# Joint motor for small robot arms

**Who needs it and why**
- Builders of small robot arms need an AC servo motor with a built-in encoder that bolts straight to a joint and runs on a standard 200 V drive.

**Performance**
- 200 W, 200 V: 0.64 N m at 3,000 rpm, 1.91 N m peak, 5,000 rpm top speed
- Continuous at rated torque in 40 °C air, on a 250 × 250 × 6 mm aluminium plate
- Rotor inertia at most 0.2 kg cm²
- Shaft load 196 N radial at mid-key and 68 N axial
- No holding brake

**Must fit**
- 60 mm square servo face: pilot 50 h7 × 3 mm, four 4.5 mm holes on a 70 mm circle, M4 screws driven from the motor's side
- Shaft end 11 h6, ending 30 mm from the face, with at least 22 mm free for the hub; key DIN 6885 4 × 4 × 18 centred 18 mm from the face, M4 centre thread
- Drive: bus up to 390 V in braking; 17-bit absolute position over one RS-485 pair; turns counted on a 3.6 V battery when power is off
- Harness: two flying leads with keyed plugs at 4.14 mm pitch, four ways for power and six for the encoder

**Size and mass**
- At most 140 mm behind the mounting face
- Within 62 mm square, except on one side, where covers may reach 50 mm from the axis (leads apart)
- 830 g

**Environment**
- IP65, except for the plugs

**Volume and cost**
- 50,000 a year on our own lines; dedicated tooling is acceptable if it lowers the unit cost
- Factory cost €55, with encoder and leads

---

## What the joint asks of the motor

The radial load acts 18 mm in front of the mounting face. With bearing centres 9 and 81 mm behind it, the front bearing carries 196 × 99/72 = 270 N and the rear one 196 × 27/72 = 74 N. Heat limits the continuous torque, inertia limits the rotor's diameter, and mass limits the stack's length.

| Choice | Taken | Alternative | Why it loses |
|---|---|---|---|
| Rotor size | 30 mm stator bore | 34 mm | Core, magnets and rings hold 0.14 kg cm², which grows with the fourth power to 0.23; with the shaft, 0.26 |
| Stator | Closed ring, needle-wound | Twelve joined segments | Up to a quarter more copper room, but 600,000 segments a year to wind and join |
| Body | Extrusion between two castings | One deep casting | 1° of draft over 78 mm adds 1.4 mm to each wall |
| Phase connection | Soldered cores | Plug inside the motor | Three ways at 4.14 mm need about 14 mm; the coil pins leave 9.8 |

The cost aim decides for the closed ring, although segments would run cooler.

## Torque from a 32 mm stack

The rated torque asks for 0.64/(2π × 0.015² × 0.032) = 14 kPa of shear at the bore. Each extra 10 mm of stack would add about 115 g of iron, copper and magnet, so I stop at 32 mm.

There are twelve teeth and eight poles. Each tooth carries 72 turns of 0.4 mm wire, which fill 62 % of the window and leave 1.4 mm for the needle. Four coils in series make a phase: 288 turns × 0.09 m × 0.0175/0.126 = 3.6 Ω. I estimate 0.40 N m per ampere when warm, so rated torque takes 1.6 A. The copper then loses 3 × 1.6² × 3.6 = 28 W cold and about 39 W warm.

Twelve teeth and eight poles cog every 15°. Two rows of magnets set 7.5° apart oppose each other's cogging. Turning over the second core pack gives this offset from one sheet shape.

At 5,000 rpm a 2.2 g magnet pulls outwards with about 8 N. Glue and a 0.2 mm glass wrap hold it, leaving a 0.35 mm air gap.

## A round stack in a square body

Flutes along the housing's corners let a straight key reach the M4 mounting screws. The stack is shrunk in 0.09 mm tight. With both tolerances against it, 0.045 mm remains. A housing 65 K warmer outgrows the steel by 54 × 11e-6 × 65 = 0.04 mm. The last 0.005 mm still gives about 0.6 MPa over 5,400 mm², or roughly 13 N m at a friction of 0.15, against 1.91 N m. That is enough torque, but little margin in temperature: the housing has to be measured at full load, and above 85 °C the stack's diameter tolerance must be narrowed.

## Holding the shaft

A 6002 bearing in front is locked both ways: by collar and circlip on the shaft, and by pocket floor and keeper plate in the flange. A 608 behind slides in its pocket under a 90 N wave washer, so heat cannot jam the pair. A 60 N washer would yield to the 68 N push towards the encoder and let the shaft move by the front bearing's play; this one still gives 79 N with 0.1 mm more room.

Bending is worst where the core's keyway begins: 74 N × 52 mm over 158 mm³ is 24 MPa. Even tripled for keyway and press fit, that is 72 MPa against a fatigue limit near 250 MPa for C45. The shaft bows about 0.01 mm within the 0.35 mm gap.

## Getting 390 V past the coil pins

A ring board joins the coils and brings the phases to three holes 7.2 mm apart. The cores enter through a 12 mm window and are soldered into these holes. A film sleeve separates pins and housing. A crimped flange, held in slots in the lead block, takes the lead's pull; the earth core has its own screw and more slack.

## Reading position across 0.9 mm

A glass disc gives the angle within a turn. A two-pole magnet in the disc's bore needs only to count turns, so it can be cheap. Both sit on a hub drawn on to a 1:10 taper, which centres it without play. The optical chip stands 0.9 mm off the disc and reads from 0.5 to 1.2 mm. I estimate 0.56 to 1.14 mm over likely tolerances, heat and shaft push; with every tolerance against it, the gap could fall to 0.5 mm or less. The hub socket's 0.025 mm tolerance, worth 0.25 mm along the taper, must therefore be narrowed, or each gap gauged and shimmed.

## Materials and processes at 50,000 a year

| Pieces | Material | Process and what it asks |
|---|---|---|
| Housing | 6063-T6 | Extruded, bored, anodised; constant outer section |
| Front flange, rear shield | A380 | Die-cast with draft, 0.4 mm stock on turned faces |
| Laminations | M400-50A, 0.5 mm | Stamped and interlocked in the die |
| Bearing keeper | DC01 | Stamped, zinc plated |
| Shaft | C45 | Turned, hardened at seal and front bearing, ground |
| Balance rings | Brass C360 | Turned; take the balancing cuts |
| Encoder hub | 6061-T6 | Turned; tapered socket |
| Insulators, wedges, cover, lead block | PBT-GF30 V0 | Injection moulded, drafted |
| Encoder base | PPS-GF40 | Injection moulded |
| Grommets, cover gasket | NBR | Rubber moulded |
| Block gasket | NBR | Die-cut |
| Sleeve, labels | PET | Die-cut |
| Boards | FR4 | Etched, routed |

Bearings, shaft seal, O-rings, magnets, code disc, slot liners, pins, plugs and screws are bought.

## Closing it up, and opening it again

1. Wind the stator, solder on the ring board, add the sleeve and varnish.
2. Heat the housing to 180 °C, where it is 0.1 mm wider than the stack, and drop the stator in from the front.
3. Fit the power lead and solder its cores from the open rear.
4. Build and balance the rotor, press on its bearings and lock it into the flange.
5. Insert the rotor from the front: the 22 mm rear bearing passes the 30 mm bore and the ring board's 24 mm opening.
6. Fit the rear shield, encoder, encoder lead and cover.

The encoder lead unplugs under its cover. Changing the power lead means removing the encoder and rear shield, then phasing the encoder again: workshop work, accepted for safe spacing.

## Check against the brief

| Target | Verdict |
|---|---|
| 200 W; 0.64 and 1.91 N m | To be tested; torque per ampere is an estimate |
| 5,000 rpm on 200 V | To be tested; about 130 V between phases expected |
| Continuous at 40 °C on the plate | To be tested; winding estimated at 120 °C, encoder board at 95 °C |
| Inertia 0.2 kg cm² | Met: core 0.06, magnets 0.06, rings 0.02, shaft and rest 0.03, together 0.17 |
| 196 N and 68 N | Met: 72 of 250 MPa in the shaft; 270 N radial and 68 + 90 N axial on a bearing rated near 2.8 kN static, for about 13,000 h at 3,000 rpm |
| No brake | Met |
| Servo face, shaft end, key | Met: pilot 50 h7 × 3 mm, 4.5 mm holes on 70 mm; key 4 × 4 × 18 at 18 mm, M4 thread; the 11 h6 seat is 25 mm long, 22 mm asked |
| 140 mm long | Met: 116.4 mm |
| 62 mm square; 50 mm on one side | Met: 60.1 mm with the side label; 42.7 mm over the lead block |
| 830 g | **Missed**: the pieces sum to about 925 g |
| 390 V bus | To be tested; power cores and plug are rated 600 V |
| 17-bit position, turn count | To be tested |
| Plugs and leads | Met: two leads, keyed plugs of four and six ways at 4.14 mm |
| IP65 | To be tested; O-rings squeezed by 20 %, gaskets by 25 % |
| €55 | Not costed: parts and labour still have to be priced; closed-ring stator, one rotor sheet shape for both rows and extruded body serve it |

Mass is the main shortfall. The live winding stands 4.9 mm behind the keeper screws, where a 4 kV surge needs 3 mm of air; 7 mm more would cost another 22 g in housing and shaft. The 95 g above the target would have to come mostly out of the stack, so the buyer must choose between about 925 g and less continuous torque. How much torque a lighter stack keeps has still to be worked out; the model has the full 32 mm. The winding has no heat sensor and relies on the drive's overload trip. Whether that acts soon enough at standstill has to be worked out before release; if not, a sensor must be added.

design.py (build123d, millimetres) builds the pieces and their assembly, and ends with product, the parts list, where each made piece names the folder of its shop programs. Its other words: bodies: what moves as one, the first standing still; joins: how the copies of a body hold; joints: a tree, each at 0 in the pose drawn; cables: drawn only; order: each copy with the way it comes from, and how far; show: about six seconds of the product at work; stands: false if it is held, hung or bolted down; mounted: what a wall, door or bench holds; part_of: the larger machine; in_place: wound, tied or threaded where it sits; carries: the load of its use; yearly: how many are made in a year; spec: the ratings, loads, sizes and flows of such a product; drives: what moves each axis; tools: tool points with their payload; tolerances: datums, sizes and fits that matter, by piece. Part 1 of 2:

FILE: design.py
"""AC servo motor with absolute encoder: 60 mm flange, 200 W, 200 V, 0.64 N m at 3000 rpm, 12 teeth and 8 poles."""

from functools import cache
from math import cos, hypot, radians, sin, sqrt, tan

from build123d import *


# Round pieces are built along their own Z. In the motor, Z runs from the mounting face to the encoder and Y is up.

# Front flange: the 60 mm servo face, pilot 50 h7, four 4.5 holes on a 70 circle
FLANGE_W = 60
FLANGE_T = 6.5
FLANGE_CORNER_R = 6
BOLT_CIRCLE = 70
MOUNT_HOLE_D = 4.5
SPOT_FACE_D, SPOT_FACE_DEPTH = 8, 0.3
NOTCH_W, NOTCH_DEPTH = 6.4, 3.5
PILOT_D, PILOT_H = 50, 3
PILOT_RECESS_R, PILOT_RECESS_DEPTH = (15, 21.5), 1.5
HUB_D = 36
WEB_TOP = 1
RIB_T = 2
SEAL_SHAFT_D, SEAL_D, SEAL_W = 14, 24, 5  # DIN 3760 shaft seal
SEAL_LIP_D, SEAL_LIP_T = 20, 1
RELIEF_D = 28
CAST_STOCK = 0.4
DRAFT_OUT, DRAFT_IN = 2, 3
LEAD_IN = 0.4

# Housing
HOUSING_W = FLANGE_W
HOUSING_L = 78
FLUTE_R, FLUTE_EDGE_R = 5.5, 2
CASE_FAR, CASE_NEAR = 26.5, 16
FRONT_BORE_D, SEAT_LEAD_L, REAR_BORE_D = 56, 3, 53.4  # the stator falls free to the cone before its seat
SPIGOT_L, SPIGOT_PLAY, SPIGOT_WALL = 4.5, 0.04, 2.5
ORING_CORD, ORING_GROOVE_W, ORING_GROOVE_DEPTH = 1, 1.5, 0.78
CASE_THREAD_L = 8.5
DOWEL_D, DOWEL_L, DOWEL_SUNK, DOWEL_PLAY, DOWEL_FIT = 3, 8, 0.3, 0.1, 0.02
FRONT_DOWEL_OUT = 2.5
BLOCK_THREAD_L, BLOCK_DRILL_L = 3.7, 4.7  # blind, so that no screw passes the gasket
WINDOW_D, WINDOW_BACK = 12, 1.4  # for the phase cores, behind the middle of the lead block
EARTH_BACK, EARTH_X, LUG_TURN = 6.5, 7.3, 100

# Rear shield
SHIELD_T = 2.5
LAND_H = 2
SHIELD_BOSS_D, SHIELD_BORE_D = 27, 16
COVER_THREAD_L, SCREW_BOSS_R = 6.4, 3.6  # blind, in bosses

# Bearings: bore, outside, width, outside of the inner ring
FRONT_BEARING = (15, 32, 9, 20.4)  # 6002
REAR_BEARING = (8, 22, 7, 12.5)  # 608
FRONT_BEARING_Z = 4.5
BEARING_FIT = 0.006  # k5 seats
SLIDING_PLAY = 0.015  # G6 pocket, greased, in which the rear bearing floats
WAVE_GAP, WAVE_FREE_H, WAVE_WALL, WAVE_T, WAVE_CLING = 1.6, 2.4, 2.4, 0.4, 0.02  # 90 N, more than the 68 N push on the shaft
CIRCLIP_GROOVE_D, CIRCLIP_T = 14.3, 1  # DIN 471
KEEPER_W, KEEPER_CORNER_R, KEEPER_BORE, KEEPER_T, KEEPER_CIRCLE, KEEPER_THREAD_L = 36, 4, 29.8, 1.2, 39.5, 6
KEEPER_PINCH = 0.25  # the outer ring stands proud of the hub, by 0.1 at the least, so that the keeper clamps it

# Stator
TEETH = 12
STATOR_D, STATOR_BORE = 54, 30
SHRINK_FIT, STACK_BAND, SEAT_BAND = 0.09, [-0.03, 0.05], "JS7"  # within these bands the stack stays tight in the hot housing
LAMINATION_T, LAMINATIONS = 0.5, 64
INTERLOCK_D, INTERLOCK_H, INTERLOCK_FIT, STATOR_INTERLOCK_R = 1.2, 0.25, 0.02, 21  # half-shears that lock each sheet into the next
STACK_Z = 29  # leaves 4.9 of air between the keeper's screws and the winding
TOOTH_W, SHOE_R, ROOT_R, SLOT_OPENING, SLOT_CORNER_R = 3.4, 16, 24.4, 2.4, 0.3
STACK_NOTCH_W, STACK_NOTCH_DEPTH, STACK_NOTCH_ANGLE = 2, 0.6, 175  # behind a tooth's root, where the yoke is deep, and clear of its peg hole
FILM_T, FILM_BEND_R, FILM_PLAY, LINER_OUT, LINER_LIP = 0.25, 0.3, 0.03, 2.3, 0.35  # the liner stands out past the stack's ends and the shoes' tips
WEDGE_T, WEDGE_HALF, WEDGE_WEB, WEDGE_PLAY, WEDGE_NOSE = 0.8, 2.1, 1, 0.05, 10
PLINTH_H, INSULATOR_CAP, INSULATOR_R = 2.4, 3.2, 26.3
INSULATOR_PEG_D, INSULATOR_PEG_L, INSULATOR_PEG_R, INSULATOR_PLAY = 1.2, 2, 25.7, 0.06
INNER_CHEEK_W, INNER_CHEEK_H, OUTER_CHEEK_W, OUTER_CHEEK_H = 5.6, 5.5, 10.4, 8.4
TERMINAL_W, TERMINAL_D, TERMINAL_SEAT_D = 0.64, 0.86, 0.8  # a square pin: across its flats, across its corners, and the round hole that these bite into
TERMINAL_L, TERMINAL_R, TERMINAL_PITCH, TERMINAL_SUNK, SHELF_H = 8.4, 25, 2.4, 3.2, 6
WIRE_D, TURNS, NEEDLE_GAP = 0.4, 72, 1.4  # 0.46 over the enamel, which fills 62 % of the coil's window
RING_BOARD_BORE, BOARD_T, TERMINAL_HOLE_D = 24, 1.6, 1
SLEEVE_Z, SLEEVE_L, SLEEVE_SEAM, SLEEVE_PLAY = 1, 13, 0.2, 0.08  # from the end of the stack
STATOR_TURN = 105  # brings the phase pads under the window

# Phase cores: soldered into the ring board, one tooth's pitch apart
PHASE_PAD_R, PHASE_HOLE_D = 14, 1.2
PHASE_BEND_R, PHASE_CORE_PITCH, SLEEVE_NOTCH_W = 4.5, 2.5, 8.7  # they pass the window and the sleeve side by side

# Rotor
POLES, MAGNET_ROWS, ROW_SKEW = 8, 2, 7.5
CORE_D, CORE_BORE, CORE_HOLE_D, CORE_HOLE_R = 23.8, 12, 3, 8.8
CORE_RIB_W, CORE_RIB_H, TONGUE_W, TONGUE_H, TONGUE_PLAY = 0.8, 0.4, 3.5, 0.8, 0.05
BOND_LINE = 0.05
MAGNET_T, MAGNET_EDGE_T, MAGNET_ARC, MAGNET_END_PLAY = 2.5, 1, 40.5, 0.15
WRAP_T = 0.2
BALANCE_D, BALANCE_T = 28, 1.8
PRESS_FIT, CORE_BAND = 0.03, [-0.04, 0.01]  # within this band the punched bore stays tight on the shaft

# Shaft: end 11 h6 x 30 with a DIN 6885 key 4 x 4 x 18
SHAFT_END_D, SHAFT_END_L, SEAL_LAND_Z, SEAL_LAND_END = 11, 30, -5, 1.5
SEAL_LEAD_D, SEAL_LEAD_L = 12, 2.2  # the DIN 3760 lead-in
KEY_W, KEY_L, KEY_DEPTH, KEY_Z = 4, 18, 2.5, -18
KEYWAY_W, KEYWAY_L = KEY_W - 0.03, KEY_L + 0.2  # P9
COLLAR_D, COLLAR_L, NECK_D = 18, 2, 14
REAR_SHAFT_D, TAIL_D, TAIL_Z, TAIL_END, TAIL_TAPER = 10, 6, 86.5, 92.8, 10  # a ground 1:10 taper centres the encoder's hub
END_THREAD_L, TAIL_THREAD_L = 8, 8

# Encoder
ENCODER_D, BASE_H, BASE_WALL, BASE_BORE, BASE_PILOT_H = 35, 9, 1.5, 12.5, 1.5
ENCODER_SCREW_R, BASE_BOSS_D, PEG_D, PEG_R, PEG_ANGLE = 15, 4.4, 1.5, 15.4, 235
HUB_BODY_D, HUB_SOCKET_L, HUB_WEB, HUB_FLANGE_D, HUB_FLANGE_T, HUB_RECESS_LEAD, HUB_DRAW = 10, 4.6, 1.5, 17, 2.2, 0.3, 0.4
DISC_D, DISC_BORE, DISC_T = 24, 12, 1  # the bore is loose round the ring magnet, so that the track can be centred
READ_CHIP_H, READ_GAP = 0.9, 0.9  # the optical chip under the board reads from 0.5 to 1.2 above the disc
TURNED_BAND, MOULDED_BAND, TAPER_BAND = 0.05, 0.1, [-0.025, 0]  # of the faces that set the read gap, and of the hub's socket
RING_MAGNET_D, RING_MAGNET_BORE, RING_MAGNET_T = 11.5, 7, 1.5
SOCKET_W, SOCKET_L, SOCKET_H, SOCKET_Y, SOCKET_PITCH, MATED_H = 10.8, 5.4, 5.6, 10.8, 1.25, 7.6  # Molex CLIK-Mate, 6 ways, upright

# Encoder cover
COVER_HALF, COVER_ARM, COVER_DEPTH, COVER_WALL = 21, 15.6, 22.8, 1.8
COVER_CORNER_R, COVER_NOTCH_R, COVER_EDGE_R = 3, 2, 0.8
CROWN_H, CROWN_TOP_R, CROWN_FOOT_R = 3, 13.5, 18.6
HOOD_HALF, HOOD_FOOT, HOOD_RIDGE, HOOD_RIDGE_Z, HOOD_BACK, HOOD_SEAM_Z = 11.7, 28, 35, 11.8, 26, 15.3
COVER_SCREW_FAR, COVER_SCREW_NEAR = 17.5, 12.2
COVER_BOSS_R, HEAD_ROOM_R = 3.2, 2.9
RAIL_Y, RAIL_W, RAIL_H, RAIL_PITCH = 25, 1, 1.2, 2.2  # three in each flank of the hood: the outer two hold the grommet, the inner two the anchor
MOULD_DRAFT, BORE_DRAFT = 1, 0.6
GASKET_T, GASKET_GAP, GASKET_LIP_H, GASKET_LIP_T = 2, 1.5, 1.2, 0.9  # 50 Shore A, squeezed by a quarter
STOP_D, STOP_HOLE_D = 4.7, 4.8  # feet under the screws of cover and block, which pass the gaskets and seat on the metal
OUTLET_Z, OUTLET_FLOOR, BOOT_D, BOOT_TIP_D, BOOT_TOP = 5.1, 23.4, 10, 8.4, 37

# Lead block
BLOCK_L, BLOCK_W, BLOCK_H, BLOCK_FOOT_T = 25, 34, 11.2, 1.5
BLOCK_BASE, BLOCK_TOP = (24.4, 32), (23.4, 27.4)
BLOCK_CORNER_R, BLOCK_EDGE_R, BLOCK_WALL = 2.4, 1.2, 1.6
BLOCK_SCREW_Y, BLOCK_POCKET_R = 12, 3.3
GROMMET_W, GROMMET_AXIS_H, GROMMET_FLANGE, GROMMET_RIM = 9.4, 4.4, 1.5, 1.5
GASKET_WINDOW, GASKET_WAIST, GASKET_EAR = (19, 21), (4, 14), 5
BLOCK_RIB_Y, BLOCK_RIB_T = 8, 1.4
LEAD_SQUEEZE, NECK_SQUEEZE, HOOD_SQUEEZE = 0.5, 0.15, 0.3  # by which the grommets are tight on their leads, in the block and in the hood

# Leads, plugs and labels
POWER_LEAD_D, ENCODER_LEAD_D, POWER_CORE_D, SIGNAL_CORE_D = 7, 6.3, 1.3, 0.8
ANCHOR_W, ANCHOR_H, ANCHOR_T, ANCHOR_L, ANCHOR_WALL, ANCHOR_BITE, ANCHOR_PLAY = 19, 8, 0.8, 4, 0.5, 0.6, 0.1  # a flange that is crimped on each lead's jacket
PLUG_PITCH, PLUG_L, PLUG_BODY_L, PLUG_WALL = 4.14, 23.7, 14, 0.75  # mini universal nylon plugs
LEAD_BAND_L, TIE_W, TIE_T = 6, 2.5, 1
LABEL_T, ROUND_LABEL_D, WARNING_SIDE, WARNING_Z, WARNING_Y = 0.1, 24, 12, 46, -1.7

# Screws: head diameter and height, clearance hole, tap drill
CAP_HEAD = {2.5: (4.5, 2.5), 3: (5.5, 3)}
PAN_HEAD = {2: (4, 1.6), 2.5: (5, 2.1), 3: (5.6, 2.4)}
CLEARANCE = {2: 2.4, 2.5: 2.9, 3: 3.4}
TAP_DRILL = {2: 1.6, 2.5: 2.05, 3: 2.5, 4: 3.3}
PITCH = {2: 0.4, 2.5: 0.45, 3: 0.5, 4: 0.7}

# Places along the axis, from the mounting face
AXIS_HEIGHT = FLANGE_W / 2
HUB_END = FRONT_BEARING_Z + FRONT_BEARING[2]
HUB_FACE = HUB_END - KEEPER_PINCH
STACK_L = LAMINATIONS * LAMINATION_T
STACK_END = STACK_Z + STACK_L
RING_BOARD_Z = STACK_END + OUTER_CHEEK_H
HOUSING_END = FLANGE_T + HOUSING_L
REAR_BEARING_Z = HOUSING_END - REAR_BEARING[2]
LAND_Z = HOUSING_END + SHIELD_T + LAND_H
COVER_Z = LAND_Z + GASKET_GAP
BLOCK_Z = HOUSING_END - BLOCK_L / 2
WINDOW_Z, EARTH_Z = BLOCK_Z + WINDOW_BACK, BLOCK_Z + EARTH_BACK
HUB_Z = TAIL_END + HUB_DRAW
ENCODER_BOARD_Z = LAND_Z + BASE_H
DISC_Z = ENCODER_BOARD_Z - READ_CHIP_H - READ_GAP - DISC_T
PACK_L, PACK_SHEETS = STACK_L / MAGNET_ROWS, LAMINATIONS // MAGNET_ROWS
MAGNET_L = PACK_L - 2 * MAGNET_END_PLAY
MAGNET_R = CORE_D / 2 + BOND_LINE
LINER_L = STACK_L + 2 * LINER_OUT
LINING = FILM_PLAY + FILM_T + 0.02
COIL_INNER_R = SHOE_R + LINING + WEDGE_T + WEDGE_PLAY
COIL_OUTER_R = ROOT_R - LINING - 0.1
COIL_HALF = TOOTH_W / 2 + LINING
HALF_PITCH = 180 / TEETH
STANDING, HANGING = (Align.CENTER, Align.CENTER, Align.MIN), (Align.CENTER, Align.CENTER, Align.MAX)


def polar(radius, angle):
    return radius * cos(radians(angle)), radius * sin(radians(angle))


def turn(point, angle):
    """A point, with whatever follows its x and y, turned about Z."""
    c, s = cos(radians(angle)), sin(radians(angle))
    return (point[0] * c - point[1] * s, point[0] * s + point[1] * c, *point[2:])


def pinwheel(*points):
    return [turn(p, 90 * k) for k in range(4) for p in points]


def slope(length, angle):
    return length * tan(radians(angle))


# Hole patterns
MOUNT_HOLES = pinwheel(polar(BOLT_CIRCLE / 2, 45))
FLANGE_SCREWS = pinwheel((CASE_FAR, CASE_NEAR))
FRONT_DOWEL = (CASE_NEAR, CASE_FAR)
CASE_SCREWS = [(s * x, y) for s in (-1, 1) for x, y in ((CASE_FAR, -CASE_NEAR), (CASE_FAR, CASE_NEAR), (CASE_NEAR, CASE_FAR))]
REAR_DOWELS = [(s * CASE_NEAR, -CASE_FAR) for s in (-1, 1)]
KEEPER_SCREWS = pinwheel(polar(KEEPER_CIRCLE / 2, 45))
COVER_SCREWS = pinwheel((COVER_SCREW_NEAR, COVER_SCREW_FAR))
ENCODER_SCREWS = [(s * ENCODER_SCREW_R, 0) for s in (-1, 1)]
PEGS = [polar(PEG_R, PEG_ANGLE), polar(PEG_R, PEG_ANGLE + 180)]
BLOCK_SCREWS = [(0, s * BLOCK_SCREW_Y) for s in (-1, 1)]
TOOTH_ANGLES = [360 / TEETH * k for k in range(TEETH)]
STATOR_INTERLOCKS = [polar(STATOR_INTERLOCK_R, a) for a in TOOTH_ANGLES[::2]]
INSULATOR_PEGS = [polar(INSULATOR_PEG_R, a) for a in TOOTH_ANGLES]
TERMINALS = [[turn((TERMINAL_R, s * TERMINAL_PITCH / 2), a) for s in (-1, 1)] for a in TOOTH_ANGLES]
PHASE_PADS = [polar(PHASE_PAD_R, a - 3 * HALF_PITCH) for a in TOOTH_ANGLES[:3]]


def outline(corners):
    """A closed outline through corners (x, y) or (x, y, radius)."""
    with BuildSketch() as sketch:
        Polygon(*[c[:2] for c in corners], align=None)
        for x, y, *radius in corners:
            if radius and radius[0] > 0:
                fillet(sketch.vertices().sort_by_distance((x, y, 0))[0], radius[0])
    return sketch.sketch


def half_section(corners):
    """The section of a round piece, from corners (radius, z)."""
    return Plane.XZ * outline(corners)


def drilled(d, depth, thread=0, thread_depth=0, point=140):
    """A blind hole from z = 0 downward, with its drill point and its thread at the major diameter."""
    mouth = [(thread / 2, 0), (thread / 2, -thread_depth), (d / 2, -thread_depth)] if thread else [(d / 2, 0)]
    with BuildPart() as hole:
        revolve(half_section([(0, 0), *mouth, (d / 2, -depth), (0, -depth - d / 2 / tan(radians(point / 2)))]), Axis.Z)
    return hole.part


def tapped(d, thread_depth):
    return drilled(TAP_DRILL[d], thread_depth + 3 * PITCH[d], d, thread_depth)


def at_height(z, points, flip=False):
    return [Location((x, y, z), (180 * flip, 0, 0)) for x, y in points]


def spigot_profile(d, root, way):
    """The outside of a spigot from its root to its tip: O-ring groove and lead-in."""
    r, start = (d - SPIGOT_PLAY) / 2, (SPIGOT_L - ORING_GROOVE_W) / 2 - LEAD_IN / 2
    steps = [(r, 0), (r, start), (r - ORING_GROOVE_DEPTH, start), (r - ORING_GROOVE_DEPTH, start + ORING_GROOVE_W), (r, start + ORING_GROOVE_W),
             (r, SPIGOT_L - LEAD_IN), (r - LEAD_IN, SPIGOT_L)]
    return [(x, root + way * z) for x, z in steps]


def drafted(corners, start, height, angle, inset=0.0):
    """The two sections of a drafted wall; corners(inset) gives its outline."""
    return [Plane.XY.offset(start + z) * outline(corners(inset + slope(z, angle))) for z in (0, height)]


# ---- Frame ----

def housing_corners(inset=0.0):
    """Four flats with a flute at each corner, which lets a key reach the mounting screws."""
    flat, flute = HOUSING_W / 2 - inset, FLUTE_AT - inset
    return pinwheel((flat, flute, FLUTE_EDGE_R - inset), (flute, flute, FLUTE_R + inset), (flute, flat, FLUTE_EDGE_R - inset))


FLUTE_AT = BOLT_CIRCLE / 2 / sqrt(2) - FLUTE_R
HUB_FACE_R = KEEPER_CIRCLE / 2 + KEEPER_CORNER_R
FLANGE_SEAL_BORE = [(SEAL_D / 2 + LEAD_IN, -PILOT_H), (SEAL_D / 2, LEAD_IN - PILOT_H), (SEAL_D / 2, SEAL_W - PILOT_H), (SEAL_LIP_D / 2, SEAL_W - PILOT_H)]
FLANGE_BEARING_BORE = [(FRONT_BEARING[1] / 2 + LEAD_IN, HUB_FACE), (FRONT_BEARING[1] / 2, HUB_FACE - LEAD_IN), (FRONT_BEARING[1] / 2, FRONT_BEARING_Z),
                       (RELIEF_D / 2, FRONT_BEARING_Z), (RELIEF_D / 2, SEAL_W - PILOT_H + SEAL_LIP_T), (SEAL_LIP_D / 2, SEAL_W - PILOT_H + SEAL_LIP_T)]


@cache
def front_flange_casting():
    s, seal_floor = CAST_STOCK, SEAL_W - PILOT_H
    front, back, rim, hub = -PILOT_H - s, FLANGE_T + s, FLANGE_T + SPIGOT_L + s, HUB_FACE + s
    rim_r, recess = FRONT_BORE_D / 2 - SPIGOT_WALL, PILOT_RECESS_DEPTH - PILOT_H
    with BuildPart() as casting:
        with BuildSketch(Plane.XY.offset(back)):
            RectangleRounded(FLANGE_W, FLANGE_W, FLANGE_CORNER_R)
        extrude(amount=-FLANGE_T - 2 * s, taper=DRAFT_OUT)
        with BuildSketch(Plane.XY.offset(-s)):
            Circle(PILOT_D / 2 + s)
        extrude(amount=FLANGE_T + 2 * s, mode=Mode.SUBTRACT)
        # Pilot, web, spigot and bearing hub
        revolve(half_section([
            (SEAL_D / 2 - s, front), (PILOT_RECESS_R[0] - 0.5, front), (PILOT_RECESS_R[0], recess, 0.8), (PILOT_RECESS_R[1], recess, 0.8), (PILOT_RECESS_R[1] + 0.5, front),
            (PILOT_D / 2 + s, front), (PILOT_D / 2 + s + slope(PILOT_H, DRAFT_IN), -s), (FRONT_BORE_D / 2 + s + slope(SPIGOT_L, DRAFT_IN), back), (FRONT_BORE_D / 2 + s, rim),
            (rim_r, rim), (rim_r - slope(rim - WEB_TOP, DRAFT_IN), WEB_TOP, 1), (HUB_D / 2 + slope(hub - WEB_TOP, DRAFT_IN), WEB_TOP, 1), (HUB_D / 2, hub),
            (FRONT_BEARING[1] / 2 - s, hub), (FRONT_BEARING[1] / 2 - s - slope(FRONT_BEARING[2], DRAFT_IN), FRONT_BEARING_Z + s, 0.5),
            (RELIEF_D / 2 - s, FRONT_BEARING_Z + s), (RELIEF_D / 2 - s - 0.2, seal_floor + SEAL_LIP_T + s, 0.5), (SEAL_LIP_D / 2 - s, seal_floor + SEAL_LIP_T + s),
            (SEAL_LIP_D / 2 - s - 0.2, seal_floor - s), (SEAL_D / 2 - s - slope(SEAL_W, DRAFT_IN + 1), seal_floor - s, 0.5)]), Axis.Z)
        # Bosses for the keeper's screws, tied to the spigot, and ribs between them
        with BuildSketch(Plane.XY.offset(WEB_TOP)):
            with Locations(*KEEPER_SCREWS):
                Circle(3.2)
        extrude(amount=hub - WEB_TOP, taper=DRAFT_OUT)
        with BuildSketch(Plane.XY.offset(WEB_TOP)):
            with PolarLocations((HUB_D / 2 + rim_r) / 2, 8):
                Rectangle(rim_r - HUB_D / 2 + 2, RIB_T + 0.8)
        extrude(amount=FLANGE_T + SPIGOT_L / 2 - WEB_TOP, taper=DRAFT_IN)
        # Notches that take the heads of the flange screws
        with BuildSketch(Plane.XY.offset(-s)):
            for k in range(4):
                with Locations(Rot(0, 0, 90 * k) * Pos(CASE_FAR + NOTCH_W / 2, CASE_NEAR)):
                    SlotCenterToCenter(NOTCH_W, NOTCH_W)
        extrude(amount=NOTCH_DEPTH + s, taper=DRAFT_IN + 2, mode=Mode.SUBTRACT)
    return casting.part


@cache
def make_front_flange():
    far = FLANGE_W
    with BuildPart() as flange:
        add(front_flange_casting())
        # Mounting face, pilot and seal seat
        revolve(half_section([(0, -far), (far, -far), (far, 0), (PILOT_D / 2, 0), (PILOT_D / 2, LEAD_IN - PILOT_H), (PILOT_D / 2 - LEAD_IN, -PILOT_H),
                              *FLANGE_SEAL_BORE, (SEAL_LIP_D / 2, FRONT_BEARING_Z), (0, FRONT_BEARING_Z)]), Axis.Z, mode=Mode.SUBTRACT)
        # Rear face, spigot and bearing pocket
        revolve(half_section([(0, far), (far, far), (far, FLANGE_T), *spigot_profile(FRONT_BORE_D, FLANGE_T, 1), (HUB_FACE_R, FLANGE_T + SPIGOT_L), (HUB_FACE_R, HUB_FACE),
                              *FLANGE_BEARING_BORE, (0, FLANGE_BEARING_BORE[-1][1])]), Axis.Z, mode=Mode.SUBTRACT)
        with Locations(*at_height(FLANGE_T, MOUNT_HOLES)):
            CounterBoreHole(MOUNT_HOLE_D / 2, SPOT_FACE_D / 2, SPOT_FACE_DEPTH)
        with Locations(*at_height(FLANGE_T, FLANGE_SCREWS)):
            Hole(CLEARANCE[3] / 2)
        with Locations(*at_height(FLANGE_T, [FRONT_DOWEL])):
            add(drilled(DOWEL_D + DOWEL_PLAY, FRONT_DOWEL_OUT + 0.5), mode=Mode.SUBTRACT)
        with Locations(*at_height(HUB_FACE, KEEPER_SCREWS)):
            add(tapped(2.5, KEEPER_THREAD_L), mode=Mode.SUBTRACT)
    return flange.part


SEAT_START, SEAT_END = STACK_Z - FLANGE_T, STACK_END - FLANGE_T
HOUSING_BORE = [(FRONT_BORE_D / 2 + LEAD_IN, 0), (FRONT_BORE_D / 2, 2 * LEAD_IN), (FRONT_BORE_D / 2, SEAT_START - SEAT_LEAD_L), (STATOR_D / 2, SEAT_START), (STATOR_D / 2, SEAT_END),
                (REAR_BORE_D / 2, SEAT_END), (REAR_BORE_D / 2, HOUSING_L - 2 * LEAD_IN), (REAR_BORE_D / 2 + LEAD_IN, HOUSING_L)]
# Holes in the top flat: along the housing, and across
BLOCK_HOLES = [(BLOCK_Z - FLANGE_T, y) for _, y in BLOCK_SCREWS]
EARTH_HOLE, WINDOW_HOLE = (EARTH_Z - FLANGE_T, EARTH_X), (WINDOW_Z - FLANGE_T, 0)
DOWEL_HOLE_L = DOWEL_L - SHIELD_T + DOWEL_SUNK


@cache
def make_housing():
    with BuildPart() as housing:
        extrude(outline(housing_corners()), HOUSING_L)
        revolve(half_section([(0, 0), *HOUSING_BORE, (0, HOUSING_L)]), Axis.Z, mode=Mode.SUBTRACT)
        with Locations(*at_height(0, FLANGE_SCREWS, flip=True), *at_height(HOUSING_L, CASE_SCREWS)):
            add(tapped(3, CASE_THREAD_L), mode=Mode.SUBTRACT)
        with Locations(*at_height(0, [FRONT_DOWEL], flip=True), *at_height(HOUSING_L, REAR_DOWELS)):
            add(drilled(DOWEL_D - DOWEL_FIT, DOWEL_HOLE_L + 1), mode=Mode.SUBTRACT)
        # Lead block screws, earth screw and the window for the phase cores
        with Locations(Plane.ZX.offset(HOUSING_W / 2)):
            with Locations(*BLOCK_HOLES):
                add(drilled(TAP_DRILL[2.5], BLOCK_DRILL_L, 2.5, BLOCK_THREAD_L), mode=Mode.SUBTRACT)
            for place, d in ((EARTH_HOLE, 3), (WINDOW_HOLE, WINDOW_D)):
                with Locations(place):
                    Hole(d / 2, HOUSING_W / 4)
    return housing.part


def cross_corners(inset=0.0):
    """The cover's outline: a square with its corners notched out."""
    half, arm, outer, inner = COVER_HALF - inset, COVER_ARM - inset, COVER_CORNER_R - inset, COVER_NOTCH_R + inset
    return pinwheel((half, arm, outer), (arm, arm, inner), (arm, half, outer))


def land_corners(inset=0.0):
    """The footprint of the cover with its hood."""
    cross, half, side, foot = cross_corners(inset), COVER_HALF - inset, HOOD_HALF - inset, HOOD_FOOT - inset
    return [*cross[:3], (side, half, 0.85 + inset), (side, foot, 0.5 - inset), (-side, foot, 0.5 - inset), (-side, half, 0.85 + inset), *cross[3:]]


REAR_POCKET_R = (REAR_BEARING[1] + SLIDING_PLAY) / 2
SHIELD_BORE = [(REAR_POCKET_R + LEAD_IN, -REAR_BEARING[2]), (REAR_POCKET_R, LEAD_IN - REAR_BEARING[2]), (REAR_POCKET_R, WAVE_GAP),
               (SHIELD_BORE_D / 2, WAVE_GAP), (SHIELD_BORE_D / 2, SHIELD_T + LAND_H - LEAD_IN), (SHIELD_BORE_D / 2 + LEAD_IN, SHIELD_T + LAND_H)]


@cache
def rear_shield_casting():
    s = CAST_STOCK
    rim, boss, top = -SPIGOT_L - s, -REAR_BEARING[2] - s, SHIELD_T + LAND_H + s
    rim_r = REAR_BORE_D / 2 - SPIGOT_WALL
    with BuildPart() as casting:
        loft(drafted(housing_corners, -s, SHIELD_T + s, DRAFT_IN), ruled=True)
        loft(drafted(land_corners, SHIELD_T, LAND_H + s, DRAFT_IN + 1, -0.2), ruled=True)
        fillet(casting.faces().filter_by(Plane.XY).sort_by(Axis.Z)[1].inner_wires()[0].edges(), 0.5)
        with BuildSketch(Plane.XY.offset(-s)):
            Circle(rim_r)
        extrude(amount=s, mode=Mode.SUBTRACT)
        # Spigot and bearing boss
        revolve(half_section([(0, boss), (SHIELD_BOSS_D / 2, boss), (SHIELD_BOSS_D / 2 + slope(-boss, DRAFT_IN), 0, 0.8), (rim_r - slope(-rim, DRAFT_IN + 1), 0, 0.8), (rim_r, rim),
                              (REAR_BORE_D / 2 + s, rim), (REAR_BORE_D / 2 + s + slope(SPIGOT_L, DRAFT_IN), -s), (REAR_BORE_D / 2, 1), (0, 1)]), Axis.Z)
        with BuildSketch():
            with PolarLocations((SHIELD_BOSS_D / 2 + rim_r) / 2, 4, 30):
                Rectangle(rim_r - SHIELD_BOSS_D / 2 + 2, RIB_T + 0.4)
        extrude(amount=1 - SPIGOT_L, taper=DRAFT_IN + 2)
        with BuildSketch(Plane.XY.offset(s)):
            with Locations(*COVER_SCREWS):
                Circle(SCREW_BOSS_R)
        extrude(amount=rim - s, taper=DRAFT_IN + 1)
        revolve(half_section([(0, boss), (REAR_BEARING[1] / 2 - s, boss), (REAR_BEARING[1] / 2 - s - slope(WAVE_GAP - boss, DRAFT_IN + 0.5), WAVE_GAP - s, 0.8),
                              (SHIELD_BORE_D / 2 - s - 0.4, WAVE_GAP - s), (SHIELD_BORE_D / 2 - s, top), (0, top)]), Axis.Z, mode=Mode.SUBTRACT)
    return casting.part


@cache
def make_rear_shield():
    far, top, boss_r = FLANGE_W, SHIELD_T + LAND_H, SHIELD_BOSS_D / 2 + 2
    with BuildPart() as shield:
        add(rear_shield_casting())
        # Seating face, spigot, bearing pocket and the land for encoder and cover
        revolve(half_section([(0, -far), (far, -far), (far, 0), *spigot_profile(REAR_BORE_D, 0, -1), (boss_r, -SPIGOT_L), (boss_r, -REAR_BEARING[2]),
                              *SHIELD_BORE, (far, top), (far, far), (0, far)]), Axis.Z, mode=Mode.SUBTRACT)
        for points, d in ((CASE_SCREWS, CLEARANCE[3]), (REAR_DOWELS, DOWEL_D + DOWEL_PLAY), (ENCODER_SCREWS, 2)):
            with Locations(*at_height(top, points)):
                Hole(d / 2)
        with Locations(*at_height(top, COVER_SCREWS)):
            add(tapped(2.5, COVER_THREAD_L), mode=Mode.SUBTRACT)
    return shield.part


@cache
def make_bearing_keeper():
    with BuildPart() as keeper:
        with BuildSketch():
            RectangleRounded(KEEPER_W, KEEPER_W, KEEPER_CORNER_R)
            Circle(KEEPER_BORE / 2, mode=Mode.SUBTRACT)
            with Locations(*KEEPER_SCREWS):
                Circle(CLEARANCE[2.5] / 2, mode=Mode.SUBTRACT)
        extrude(amount=KEEPER_T)
    return keeper.part


# ---- Stator ----

SHOE_TIP = slope(SHOE_R, HALF_PITCH) - SLOT_OPENING / 2 / cos(radians(HALF_PITCH))


def about_slot(side, *middle):
    """An outline that is symmetric about the middle of a slot, along X; side is its half beside one tooth, in that tooth's coordinates."""
    half = [turn(p, -HALF_PITCH) for p in side]
    return [*half, *middle, *[(x, -y, *r) for x, y, *r in half[::-1]]]


def slot_corners():
    """The slot between the first two teeth, open into the bore."""
    side = [turn((STATOR_BORE / 2 - 1, -SLOT_OPENING / 2), HALF_PITCH), (SHOE_R, SHOE_TIP), (SHOE_R, TOOTH_W / 2, SLOT_CORNER_R), (ROOT_R, TOOTH_W / 2, SLOT_CORNER_R)]
    return [turn(p, HALF_PITCH) for p in about_slot(side, (ROOT_R / cos(radians(HALF_PITCH)), 0))]


def notch_corners():
    """The one notch in the rim, on the far side from the phase pads, by which the winder and the shrinking fixture clock the pack."""
    floor, half = STATOR_D / 2 - STACK_NOTCH_DEPTH, STACK_NOTCH_W / 2
    return [turn(p, STACK_NOTCH_ANGLE) for p in ((floor, half, SLOT_CORNER_R), (floor, -half, SLOT_CORNER_R), (floor + STACK_NOTCH_W, -half), (floor + STACK_NOTCH_W, half))]


def stator_section():
    with BuildSketch() as section:
        Circle((STATOR_D + SHRINK_FIT) / 2)
        Circle(STATOR_BORE / 2, mode=Mode.SUBTRACT)
        with PolarLocations(0, TEETH):
            add(outline(slot_corners()), mode=Mode.SUBTRACT)
        add(outline(notch_corners()), mode=Mode.SUBTRACT)
        with Locations(*INSULATOR_PEGS):
            Circle(INSULATOR_PEG_D / 2, mode=Mode.SUBTRACT)
    return section.sketch


@cache
def make_stator_lamination():
    with BuildPart() as lamination:
        extrude(stator_section(), LAMINATION_T)
        with Locations(*STATOR_INTERLOCKS):
            Cylinder(INTERLOCK_D / 2, INTERLOCK_H, align=STANDING, mode=Mode.SUBTRACT)
        with Locations(*at_height(LAMINATION_T, STATOR_INTERLOCKS)):
            Cylinder((INTERLOCK_D + INTERLOCK_FIT) / 2, INTERLOCK_H, align=STANDING)
    return lamination.part


@cache
def make_stator_end_lamination():  # pierced in place of the half-shears, so that one pack parts from the next in the die
    with BuildPart() as lamination:
        extrude(stator_section(), LAMINATION_T)
        with Locations(*STATOR_INTERLOCKS):
            Hole(INTERLOCK_D / 2)
    return lamination.part


def liner_corners(depth):
    """The face of the slot liner that lies so deep in the film, from lip to lip."""
    inset, radius = FILM_PLAY + depth, FILM_BEND_R + FILM_T - depth
    side = [(SHOE_R + inset, SHOE_TIP + LINER_LIP), (SHOE_R + inset, TOOTH_W / 2 + inset, radius), (ROOT_R - inset, TOOTH_W / 2 + inset, radius)]
    return about_slot(side, ((ROOT_R - inset) / cos(radians(HALF_PITCH)), 0, radius))


@cache
def make_slot_liner():  # one strip lines the whole slot; z = 0 is the middle of the stack
    with BuildPart() as liner:
        extrude(outline([*liner_corners(0), *liner_corners(FILM_T)[::-1]]), LINER_L / 2, both=True)
    return liner.part


WEDGE_SEAT, WEDGE_TIP = ((r / cos(radians(HALF_PITCH))) for r in (SHOE_R + LINING, COIL_OUTER_R - 0.2))
WEDGE_EDGE = WEDGE_SEAT - slope(WEDGE_HALF, HALF_PITCH)
WEDGE_SHOULDER = WEDGE_EDGE + WEDGE_T


@cache
def make_slot_wedge():  # its feet lap the liner's lips and shut the slot, and its web parts the two phases
    half = [(WEDGE_EDGE, WEDGE_HALF), (WEDGE_SHOULDER, WEDGE_HALF), (WEDGE_SEAT + WEDGE_T - slope(WEDGE_WEB / 2, HALF_PITCH), WEDGE_WEB / 2), (WEDGE_TIP, WEDGE_T / 2)]
    end, nose = LINER_L / 2, slope(WEDGE_TIP - WEDGE_SHOULDER, WEDGE_NOSE)
    with BuildPart() as wedge:
        extrude(outline([*[(x, -y) for x, y in half], *half[::-1], (WEDGE_SEAT, 0)]), end, both=True)
        extrude(Plane.XZ * outline([(0, -end), (WEDGE_SHOULDER, -end), (WEDGE_TIP, nose - end), (WEDGE_TIP, end - nose), (WEDGE_SHOULDER, end), (0, end)]), WEDGE_HALF + 1, both=True, mode=Mode.INTERSECT)
    return wedge.part


def strip(start, end, width):
    """A band along X, within the circle of the insulators."""
    with BuildSketch() as sketch:
        with Locations(((start + end) / 2, 0)):
            Rectangle(end - start, width)
        Circle(INSULATOR_R, mode=Mode.INTERSECT)
    return sketch.sketch


@cache
def make_tooth_insulator():  # z = 0 lies on the end of the stack
    face, rim, half, crown = STATOR_BORE / 2 + 0.05, STATOR_D / 2, TOOTH_W / 2, INSULATOR_CAP - PLINTH_H
    with BuildPart() as insulator:
        # The plinth has the outline of the iron, and the liners stand up its flanks
        for band in ((face, SHOE_R, INNER_CHEEK_W), (SHOE_R, ROOT_R, TOOTH_W), (ROOT_R, rim, OUTER_CHEEK_W)):
            extrude(strip(*band), PLINTH_H)
        # The crown that the wire turns over, and the cheeks; the outer one carries the ring board
        cap = outline([(-half, PLINTH_H), (half, PLINTH_H), (half, INSULATOR_CAP, crown - 0.1), (-half, INSULATOR_CAP, crown - 0.1)])
        extrude(Plane.YZ.offset(COIL_INNER_R - 0.5) * cap, COIL_OUTER_R - COIL_INNER_R + 1)
        for band, height in (((face, SHOE_R, INNER_CHEEK_W), INNER_CHEEK_H), ((face, COIL_INNER_R, TOOTH_W), INNER_CHEEK_H), ((COIL_OUTER_R, rim, OUTER_CHEEK_W), OUTER_CHEEK_H)):
            extrude(Plane.XY.offset(PLINTH_H) * strip(*band), height - PLINTH_H, taper=BORE_DRAFT)
        # The shelf with the holes for the terminal pins, and the peg that goes into the stack
        with BuildSketch(Plane.XY.offset(SHELF_H)):
            with Locations((TERMINAL_R, 0)):
                Rectangle(2 * TERMINAL_PITCH, 2 * TERMINAL_PITCH)
        extrude(amount=OUTER_CHEEK_H - SHELF_H, taper=-DRAFT_IN, mode=Mode.SUBTRACT)
        with Locations(*at_height(SHELF_H, TERMINALS[0])):
            Cylinder(TERMINAL_SEAT_D / 2, TERMINAL_SUNK, align=HANGING, mode=Mode.SUBTRACT)
        with Locations(INSULATOR_PEGS[0]):
            Cylinder((INSULATOR_PEG_D - INSULATOR_PLAY) / 2, INSULATOR_PEG_L, align=HANGING)
        chamfer(insulator.faces().sort_by(Axis.Z)[0].edges(), 0.2)
    return insulator.part


@cache
def make_coil():  # z = 0 is the middle of the stack; the turns are drawn as their envelope
    window, corner, shelf = STACK_L + 2 * INSULATOR_CAP, INSULATOR_CAP - LINER_OUT, STACK_L / 2 + SHELF_H
    with BuildPart() as coil:
        for r in (COIL_INNER_R, COIL_OUTER_R):
            build = slope(r, HALF_PITCH) - NEEDLE_GAP / 2 / cos(radians(HALF_PITCH)) - COIL_HALF
            with BuildSketch(Plane.YZ.offset(r)):
                RectangleRounded(2 * (COIL_HALF + build), window + 2 * build, corner + build)
        loft(ruled=True)
        with BuildSketch(Plane.YZ.offset(COIL_INNER_R)):
            RectangleRounded(2 * COIL_HALF, window, corner)
        extrude(amount=COIL_OUTER_R - COIL_INNER_R, mode=Mode.SUBTRACT)
        # Start and end are wrapped three times round their pins
        with Locations(*at_height(shelf, TERMINALS[0])):
            Cylinder(TERMINAL_D / 2 + WIRE_D, 3 * WIRE_D, align=STANDING)
            with Locations((-TERMINAL_D, 0)):
                Box(TERMINAL_D, WIRE_D, WIRE_D, align=STANDING)
            Cylinder(TERMINAL_D / 2 + 0.02, 3 * WIRE_D, align=STANDING, mode=Mode.SUBTRACT)
    return coil.part


@cache
def make_ring_board():
    with BuildPart() as board:
        with BuildSketch():
            Circle(INSULATOR_R)
            Circle(RING_BOARD_BORE / 2, mode=Mode.SUBTRACT)
            for places, d in ((sum(TERMINALS, []), TERMINAL_HOLE_D), (PHASE_PADS, PHASE_HOLE_D)):
                with Locations(*places):
                    Circle(d / 2, mode=Mode.SUBTRACT)
        extrude(amount=BOARD_T)
    return board.part


SLEEVE_R, SLEEVE_NOTCH_Z = INSULATOR_R + SLEEVE_PLAY, OUTER_CHEEK_H + BOARD_T - SLEEVE_Z - 0.1


@cache
def make_stator_sleeve():  # film between the terminals and the housing, notched at its seam for the phase cores
    with BuildPart() as sleeve:
        add(plain_ring(2 * (SLEEVE_R + FILM_T), 2 * SLEEVE_R, SLEEVE_L))
        for width, z in ((SLEEVE_SEAM, 0), (SLEEVE_NOTCH_W, SLEEVE_NOTCH_Z)):
            with Locations((SLEEVE_R, 0, z)):
                Box(SLEEVE_R, width, SLEEVE_L, align=STANDING, mode=Mode.SUBTRACT)
    return sleeve.part


# ---- Rotor ----

# The shaft's steps from the front: diameter, and the z at which it ends
CIRCLIP_Z = FRONT_BEARING_Z - CIRCLIP_T
CORE_SEAT_END = STACK_END + BALANCE_T + 1
SHAFT_STEPS = [(SHAFT_END_D, SEAL_LAND_Z), (SEAL_SHAFT_D, SEAL_LAND_END), (FRONT_BEARING[0] + BEARING_FIT, HUB_END), (COLLAR_D, HUB_END + COLLAR_L), (NECK_D, STACK_Z - BALANCE_T),
               (CORE_BORE + PRESS_FIT, CORE_SEAT_END), (REAR_SHAFT_D, REAR_BEARING_Z), (REAR_BEARING[0] + BEARING_FIT, TAIL_Z)]
# The keyway that clocks the two packs of the core runs out at the rear of their seat
CORE_KEYWAY_W, CORE_KEYWAY_FLOOR = TONGUE_W + TONGUE_PLAY, CORE_BORE / 2 - TONGUE_H - 0.15
CORE_KEYWAY_ENDS = (STACK_Z, CORE_SEAT_END)


def taper_point(z):
    """A point (radius, z) on the taper of the shaft's tail."""
    return (TAIL_D + (TAIL_END - z) / TAIL_TAPER) / 2, z


def shaft_profile():
    """The shaft's outline (radius, z), with a lead-in on every step that something is pushed over; the bearings' shoulders keep their full faces."""
    points, start = [], -SHAFT_END_L
    for d, end in SHAFT_STEPS:
        r, lead = d / 2, (d - SEAL_SHAFT_D) / 2 if end == HUB_END else LEAD_IN
        if start == SEAL_LAND_Z:
            points += [(SEAL_LEAD_D / 2, start), (r, start + SEAL_LEAD_L)]
        else:
            points += [(r - lead, start), (r, start + lead)] if start < HUB_END else [(r, start)]
        if end == TAIL_Z:
            points += [(r, end - r + taper_point(end)[0])]
        else:
            points += [(r, end - lead), (r - lead, end)] if STACK_Z < end < REAR_BEARING_Z else [(r, end)]
        start = end
    return [*dict.fromkeys(points), taper_point(TAIL_Z), taper_point(TAIL_END - LEAD_IN), (TAIL_D / 2 - LEAD_IN, TAIL_END)]


@cache
def make_shaft():
    with BuildPart() as shaft:
        revolve(half_section([(0, -SHAFT_END_L), *shaft_profile(), (0, TAIL_END)]), Axis.Z)
        with BuildSketch(Plane.XY.offset(CIRCLIP_Z - 0.1)):
            Circle(COLLAR_D / 2)
            Circle(CIRCLIP_GROOVE_D / 2, mode=Mode.SUBTRACT)
        extrude(amount=CIRCLIP_T + 0.1, mode=Mode.SUBTRACT)
        with BuildSketch(Plane.ZX.offset(SHAFT_END_D / 2 - KEY_DEPTH)):
            with Locations((KEY_Z, 0)):
                SlotOverall(KEYWAY_L, KEYWAY_W)
        extrude(amount=KEY_W, mode=Mode.SUBTRACT)
        with BuildSketch(Plane.ZX.offset(CORE_KEYWAY_FLOOR)):
            with Locations((sum(CORE_KEYWAY_ENDS) / 2, 0)):
                SlotCenterToCenter(CORE_KEYWAY_ENDS[1] - CORE_KEYWAY_ENDS[0], CORE_KEYWAY_W)
        extrude(amount=KEY_W, mode=Mode.SUBTRACT)
        with Locations(*at_height(-SHAFT_END_L, [(0, 0)], flip=True)):
            add(tapped(4, END_THREAD_L), mode=Mode.SUBTRACT)
        with Locations((0, 0, TAIL_END)):
            add(tapped(3, TAIL_THREAD_L), mode=Mode.SUBTRACT)
    return shaft.part


CORE_HOLES = [polar(CORE_HOLE_R, 360 / POLES * k) for k in range(POLES)]
CORE_INTERLOCKS = pinwheel(polar(CORE_HOLE_R, 180 / POLES))
FIRST_RIB = 180 / POLES + ROW_SKEW / 2


def rotor_section():
    """Ribs between the magnets stand half the skew off the tongue, so that a pack which is turned over gives the second row."""
    with BuildSketch() as section:
        Circle(CORE_D / 2)
        with PolarLocations(CORE_D / 2, POLES, FIRST_RIB):
            RectangleRounded(2 * CORE_RIB_H, CORE_RIB_W, 0.15)
        Circle(CORE_BORE / 2, mode=Mode.SUBTRACT)
        with Locations((0, CORE_BORE / 2)):
            RectangleRounded(TONGUE_W, 2 * TONGUE_H, 0.15)
        with Locations(*CORE_HOLES):
            Circle(CORE_HOLE_D / 2, mode=Mode.SUBTRACT)
    return section.sketch


@cache
def make_rotor_lamination():
    with BuildPart() as lamination:
        extrude(rotor_section(), LAMINATION_T)
        with Locations(*CORE_INTERLOCKS):
            Cylinder(INTERLOCK_D / 2, INTERLOCK_H, align=STANDING, mode=Mode.SUBTRACT)
        with Locations(*at_height(LAMINATION_T, CORE_INTERLOCKS)):
            Cylinder((INTERLOCK_D + INTERLOCK_FIT) / 2, INTERLOCK_H, align=STANDING)
    return lamination.part

@cache
def make_rotor_end_lamination():  # pierced in place of the half-shears
    with BuildPart() as lamination:
        extrude(rotor_section(), LAMINATION_T)
        with Locations(*CORE_INTERLOCKS):
            Hole(INTERLOCK_D / 2)
    return lamination.part


@cache
def make_balance_ring():
    with BuildPart() as ring:
        with BuildSketch():
            Circle(BALANCE_D / 2)
            Circle(CORE_BORE / 2, mode=Mode.SUBTRACT)
        extrude(amount=BALANCE_T)
        chamfer(ring.faces().sort_by(Axis.Z)[-1].edges(), LEAD_IN)
    return ring.part


@cache
def make_magnet():
    half = MAGNET_ARC / 2
    with BuildPart() as magnet:
        with BuildSketch():
            with BuildLine():
                seat = ThreePointArc(polar(MAGNET_R, -half), (MAGNET_R, 0), polar(MAGNET_R, half))
                crown = ThreePointArc(polar(MAGNET_R + MAGNET_EDGE_T, -half), (MAGNET_R + MAGNET_T, 0), polar(MAGNET_R + MAGNET_EDGE_T, half))
                Line(seat @ 0, crown @ 0)
                Line(seat @ 1, crown @ 1)
            make_face()
        extrude(amount=MAGNET_L)
    return magnet.part


def plain_ring(outside, bore, height):
    with BuildPart() as ring:
        with BuildSketch():
            Circle(outside / 2)
            Circle(bore / 2, mode=Mode.SUBTRACT)
        extrude(amount=height)
    return ring.part


def make_magnet_wrap():
    return plain_ring(2 * (MAGNET_R + MAGNET_T + WRAP_T), 2 * (MAGNET_R + MAGNET_T), STACK_L)


# ---- Encoder ----

# The hub's z = 0 is the floor of its socket, which stays clear of the shaft's end, so that the screw draws it on to the taper
HUB_SEAT, HUB_RECESS_R = DISC_Z - HUB_Z, RING_MAGNET_D / 2 + BOND_LINE
HUB_OUTSIDE = [(HUB_BODY_D / 2 - LEAD_IN, -HUB_SOCKET_L), (HUB_BODY_D / 2, LEAD_IN - HUB_SOCKET_L), (HUB_BODY_D / 2, HUB_SEAT - HUB_FLANGE_T), (HUB_FLANGE_D / 2, HUB_SEAT - HUB_FLANGE_T),
               (HUB_FLANGE_D / 2, HUB_SEAT)]
# The ring magnet and the screw's head lie in a recess of the disc's seat, clear of the latches under the board
HUB_RECESS = [(HUB_RECESS_R + HUB_RECESS_LEAD, HUB_SEAT), (HUB_RECESS_R, HUB_SEAT - HUB_RECESS_LEAD), (HUB_RECESS_R, HUB_WEB)]
HUB_MOUTH_R = taper_point(HUB_Z + LEAD_IN - HUB_SOCKET_L)[0]
HUB_SOCKET = [(HUB_MOUTH_R + LEAD_IN, -HUB_SOCKET_L), (HUB_MOUTH_R, LEAD_IN - HUB_SOCKET_L), (taper_point(HUB_Z)[0], 0)]
HUB_GAUGE = [taper_point(HUB_Z - HUB_SOCKET_L / 2)[0], 0, -HUB_SOCKET_L / 2]


@cache
def make_encoder_hub():
    with BuildPart() as hub:
        revolve(half_section([*HUB_OUTSIDE, *HUB_RECESS, (CLEARANCE[3] / 2, HUB_WEB), (CLEARANCE[3] / 2, 0), *HUB_SOCKET[::-1]]), Axis.Z)
    return hub.part


def make_code_disc():
    return plain_ring(DISC_D, DISC_BORE, DISC_T)


def make_ring_magnet():
    return plain_ring(RING_MAGNET_D, RING_MAGNET_BORE, RING_MAGNET_T)


def cored_hole(d, start, waist, end, draft=BORE_DRAFT):
    """A moulded through hole, d at its waist, where the pins of the two halves meet."""
    ends = [(d / 2 + slope(abs(z - waist), draft), z) for z in (start, end)]
    with BuildPart() as hole:
        revolve(half_section([(0, start), ends[0], (d / 2, waist), ends[1], (0, end)]), Axis.Z)
    return hole.part


@cache
def make_encoder_base():
    r, lean, pilot = ENCODER_D / 2, slope(BASE_H, MOULD_DRAFT), SHIELD_BORE_D / 2 - 0.05
    with BuildPart() as base:
        revolve(half_section([(BASE_BORE / 2 + 0.05, -BASE_PILOT_H), (pilot - LEAD_IN, -BASE_PILOT_H), (pilot, LEAD_IN - BASE_PILOT_H), (pilot, 0), (r, 0), (r - lean, BASE_H),
                              (r - BASE_WALL + lean, BASE_H), (r - BASE_WALL, BASE_WALL, 0.5), (BASE_BORE / 2 + 0.05, BASE_WALL), (BASE_BORE / 2, 0)]), Axis.Z)
        with BuildSketch():
            with Locations(*ENCODER_SCREWS):
                Circle(BASE_BOSS_D / 2 + lean / 2)
            with Locations(*PEGS):
                Circle(PEG_D + lean)
        extrude(amount=BASE_H, taper=MOULD_DRAFT)
        with BuildSketch(Plane.XY.offset(BASE_H)):
            with Locations(*PEGS):
                Circle(PEG_D / 2)
        extrude(amount=BOARD_T, taper=3 * MOULD_DRAFT)
        with Locations(*ENCODER_SCREWS):
            add(cored_hole(CLEARANCE[2] - 0.2, 0, BASE_H / 2, BASE_H), mode=Mode.SUBTRACT)
    return base.part


@cache
def make_encoder_board():
    with BuildPart() as board:
        with BuildSketch():
            Circle(ENCODER_D / 2)
            with Locations(*ENCODER_SCREWS):
                Circle(CLEARANCE[2] / 2 - 0.1, mode=Mode.SUBTRACT)
            with Locations(*PEGS):
                Circle(PEG_D / 2 + 0.1, mode=Mode.SUBTRACT)
        extrude(amount=BOARD_T)
    return board.part


# ---- Covers ----

COVER_TOP = COVER_DEPTH + CROWN_H
ROOF_SLOPE = (HOOD_RIDGE - HOOD_BACK) / (COVER_TOP - HOOD_RIDGE_Z)
HOOD_SEAM_Y = HOOD_RIDGE - ROOF_SLOPE * (HOOD_SEAM_Z - HOOD_RIDGE_Z)
ENCODER_ANCHOR_Y = RAIL_Y - 1.5 * RAIL_PITCH - ANCHOR_T / 2
STOP_CONE = (STOP_D / 2 - slope(GASKET_GAP, 2 * MOULD_DRAFT), STOP_D / 2, GASKET_GAP)


def hood_body(profile, half):
    """The hood between its drafted flanks; profile is (y, z)."""
    with BuildPart() as hood:
        extrude(Plane.YZ * outline(profile), FLANGE_W / 2, both=True)
        with BuildSketch():
            Rectangle(2 * half, 2 * FLANGE_W)
        extrude(amount=COVER_TOP + 1, taper=MOULD_DRAFT, mode=Mode.INTERSECT)
    return hood.part


def crown_section(inset):
    return half_section([(0, COVER_DEPTH - 3), (CROWN_FOOT_R - inset, COVER_DEPTH - 3), (CROWN_FOOT_R - inset, COVER_DEPTH - inset), (CROWN_TOP_R - inset / 3, COVER_TOP - inset, 3), (0, COVER_TOP - inset)])


@cache
def cover_room():
    """The hollow of the cover, open at the rim and at the hood's front slope."""
    w = COVER_WALL
    roof, ceiling = w * hypot(1, ROOF_SLOPE), COVER_TOP - w
    with BuildPart() as room:
        loft(drafted(cross_corners, 0, COVER_DEPTH - w, MOULD_DRAFT, w), ruled=True)
        fillet(room.faces().sort_by(Axis.Z)[-1].edges(), 0.6)
        revolve(crown_section(w), Axis.Z)
        add(hood_body([(0, 0), (HOOD_RIDGE + 5, 0), (HOOD_RIDGE + 5, HOOD_SEAM_Z), (HOOD_SEAM_Y - roof, HOOD_SEAM_Z), (HOOD_BACK + ROOF_SLOPE * w - roof, ceiling, 0.8), (0, ceiling)], HOOD_HALF - w))
        # Screw bosses, the wall round the one head that lies in the hood's flank, and the rails for grommet and anchor
        with Locations(*COVER_SCREWS):
            Cone(COVER_BOSS_R, COVER_BOSS_R + slope(COVER_TOP, BORE_DRAFT), COVER_TOP, align=STANDING, mode=Mode.SUBTRACT)
        with Locations((*COVER_SCREWS[0], COVER_DEPTH - w)):
            Cone(HEAD_ROOM_R + 1.3, HEAD_ROOM_R + 1.8, CROWN_H + w, align=STANDING, mode=Mode.SUBTRACT)
        for side in (-1, 1):
            for k in range(3):
                for z in (0, COVER_TOP):
                    with BuildSketch(Plane.XY.offset(z)):
                        with Locations((side * (HOOD_HALF - w - slope(z, MOULD_DRAFT)), RAIL_Y - k * RAIL_PITCH)):
                            Rectangle(2 * RAIL_H, RAIL_W + 2 * slope(z, BORE_DRAFT))
                loft(ruled=True, mode=Mode.SUBTRACT)
    return room.part


@cache
def make_encoder_cover():
    with BuildPart() as cover:
        loft(drafted(cross_corners, 0, COVER_DEPTH, MOULD_DRAFT), ruled=True)
        fillet(cover.faces().sort_by(Axis.Z)[-1].edges(), COVER_EDGE_R)
        revolve(crown_section(0), Axis.Z)
        add(hood_body([(0, 0), (HOOD_FOOT, 0), (HOOD_RIDGE, HOOD_RIDGE_Z, 1), (HOOD_BACK, COVER_TOP, 2), (0, COVER_TOP)], HOOD_HALF))
        add(cover_room(), mode=Mode.SUBTRACT)
        with Locations((*COVER_SCREWS[0], COVER_DEPTH)):
            Cone(HEAD_ROOM_R, HEAD_ROOM_R + 0.2, CROWN_H + 1, align=STANDING, mode=Mode.SUBTRACT)
        with Locations(*COVER_SCREWS):
            Cone(*STOP_CONE, align=HANGING)
            add(cored_hole(CLEARANCE[2.5] - 0.2, -GASKET_GAP, COVER_DEPTH / 2, COVER_DEPTH), mode=Mode.SUBTRACT)
    return cover.part


@cache
def make_cover_gasket():  # a lip in the hood's mouth keeps it in place
    with BuildPart() as gasket:
        with BuildSketch():
            add(outline(land_corners()))
            Circle(ENCODER_D / 2 + 0.2, mode=Mode.SUBTRACT)
            with Locations(*COVER_SCREWS):
                Circle(STOP_HOLE_D / 2, mode=Mode.SUBTRACT)
        extrude(amount=GASKET_T)
        with BuildSketch(Plane.XY.offset(GASKET_T)):
            with Locations((0, RAIL_Y - 2 * RAIL_PITCH)):
                Rectangle(2 * (HOOD_HALF - COVER_WALL - RAIL_H - 0.2), GASKET_LIP_T)
        extrude(amount=GASKET_LIP_H)
    return gasket.part


def barrel_room():
    """The counterbore in the encoder grommet, which is tight on the anchor's barrel."""
    with BuildPart() as room:
        with Locations(Location((0, ENCODER_ANCHOR_Y + ANCHOR_L, OUTLET_Z), (90, 0, 0))):
            Cylinder((ENCODER_LEAD_D - ANCHOR_BITE) / 2 + ANCHOR_WALL - NECK_SQUEEZE, FLANGE_W, align=STANDING)
    return room.part


@cache
def make_encoder_grommet():  # closes the hood's front slope, in the cover's coordinates
    half = HOOD_HALF - COVER_WALL
    with BuildPart() as grommet:
        add(hood_body([(OUTLET_FLOOR, 0), (HOOD_FOOT, 0), (HOOD_RIDGE, HOOD_RIDGE_Z, 1), (HOOD_SEAM_Y, HOOD_SEAM_Z + HOOD_SQUEEZE), (OUTLET_FLOOR, HOOD_SEAM_Z + HOOD_SQUEEZE)], half + HOOD_SQUEEZE))
        with Locations(Location((0, HOOD_FOOT - 1, OUTLET_Z), (-90, 0, 0))):
            Cone(BOOT_D / 2, BOOT_TIP_D / 2, BOOT_TOP - HOOD_FOOT + 1, align=STANDING)
            Hole((ENCODER_LEAD_D - LEAD_SQUEEZE) / 2)
        add(barrel_room(), mode=Mode.SUBTRACT)
        with Locations((-half, RAIL_Y, 0), (half, RAIL_Y, 0)):
            Box(2 * RAIL_H + 0.4, RAIL_W + 0.2, 2 * COVER_TOP, mode=Mode.SUBTRACT)
    return grommet.part


def block_body(inset, pocket_floor):
    """The lead block's tapered body, less the two screw pockets."""
    with BuildPart() as body:
        for z in (0, BLOCK_H - inset):
            with BuildSketch(Plane.XY.offset(z)):
                length, width = (base + (top - base) * z / BLOCK_H - 2 * inset for base, top in zip(BLOCK_BASE, BLOCK_TOP))
                RectangleRounded(length, width, BLOCK_CORNER_R - inset)
        loft(ruled=True)
        fillet(body.faces().sort_by(Axis.Z)[-1].edges(), 0.5 if inset else BLOCK_EDGE_R)
        with BuildSketch(Plane.XY.offset(BLOCK_H)):
            with Locations(*[(0, 1.5 * y) for _, y in BLOCK_SCREWS]):
                SlotCenterToCenter(BLOCK_SCREW_Y, 2 * (BLOCK_POCKET_R + inset + 0.15), 90)
        extrude(amount=pocket_floor - BLOCK_H, taper=2 * MOULD_DRAFT, mode=Mode.SUBTRACT)
    return body.part


def grommet_corners(wider=0.0, higher=0.0):
    """The power grommet's neck, and the slot for it, seen along the lead: (y, z)."""
    half, top, radius = GROMMET_W / 2 + wider, GROMMET_AXIS_H + GROMMET_W / 2 + higher, GROMMET_W / 2 - 0.5
    return [(-half - 0.2, 0), (half + 0.2, 0), (half, top, radius), (-half, top, radius)]
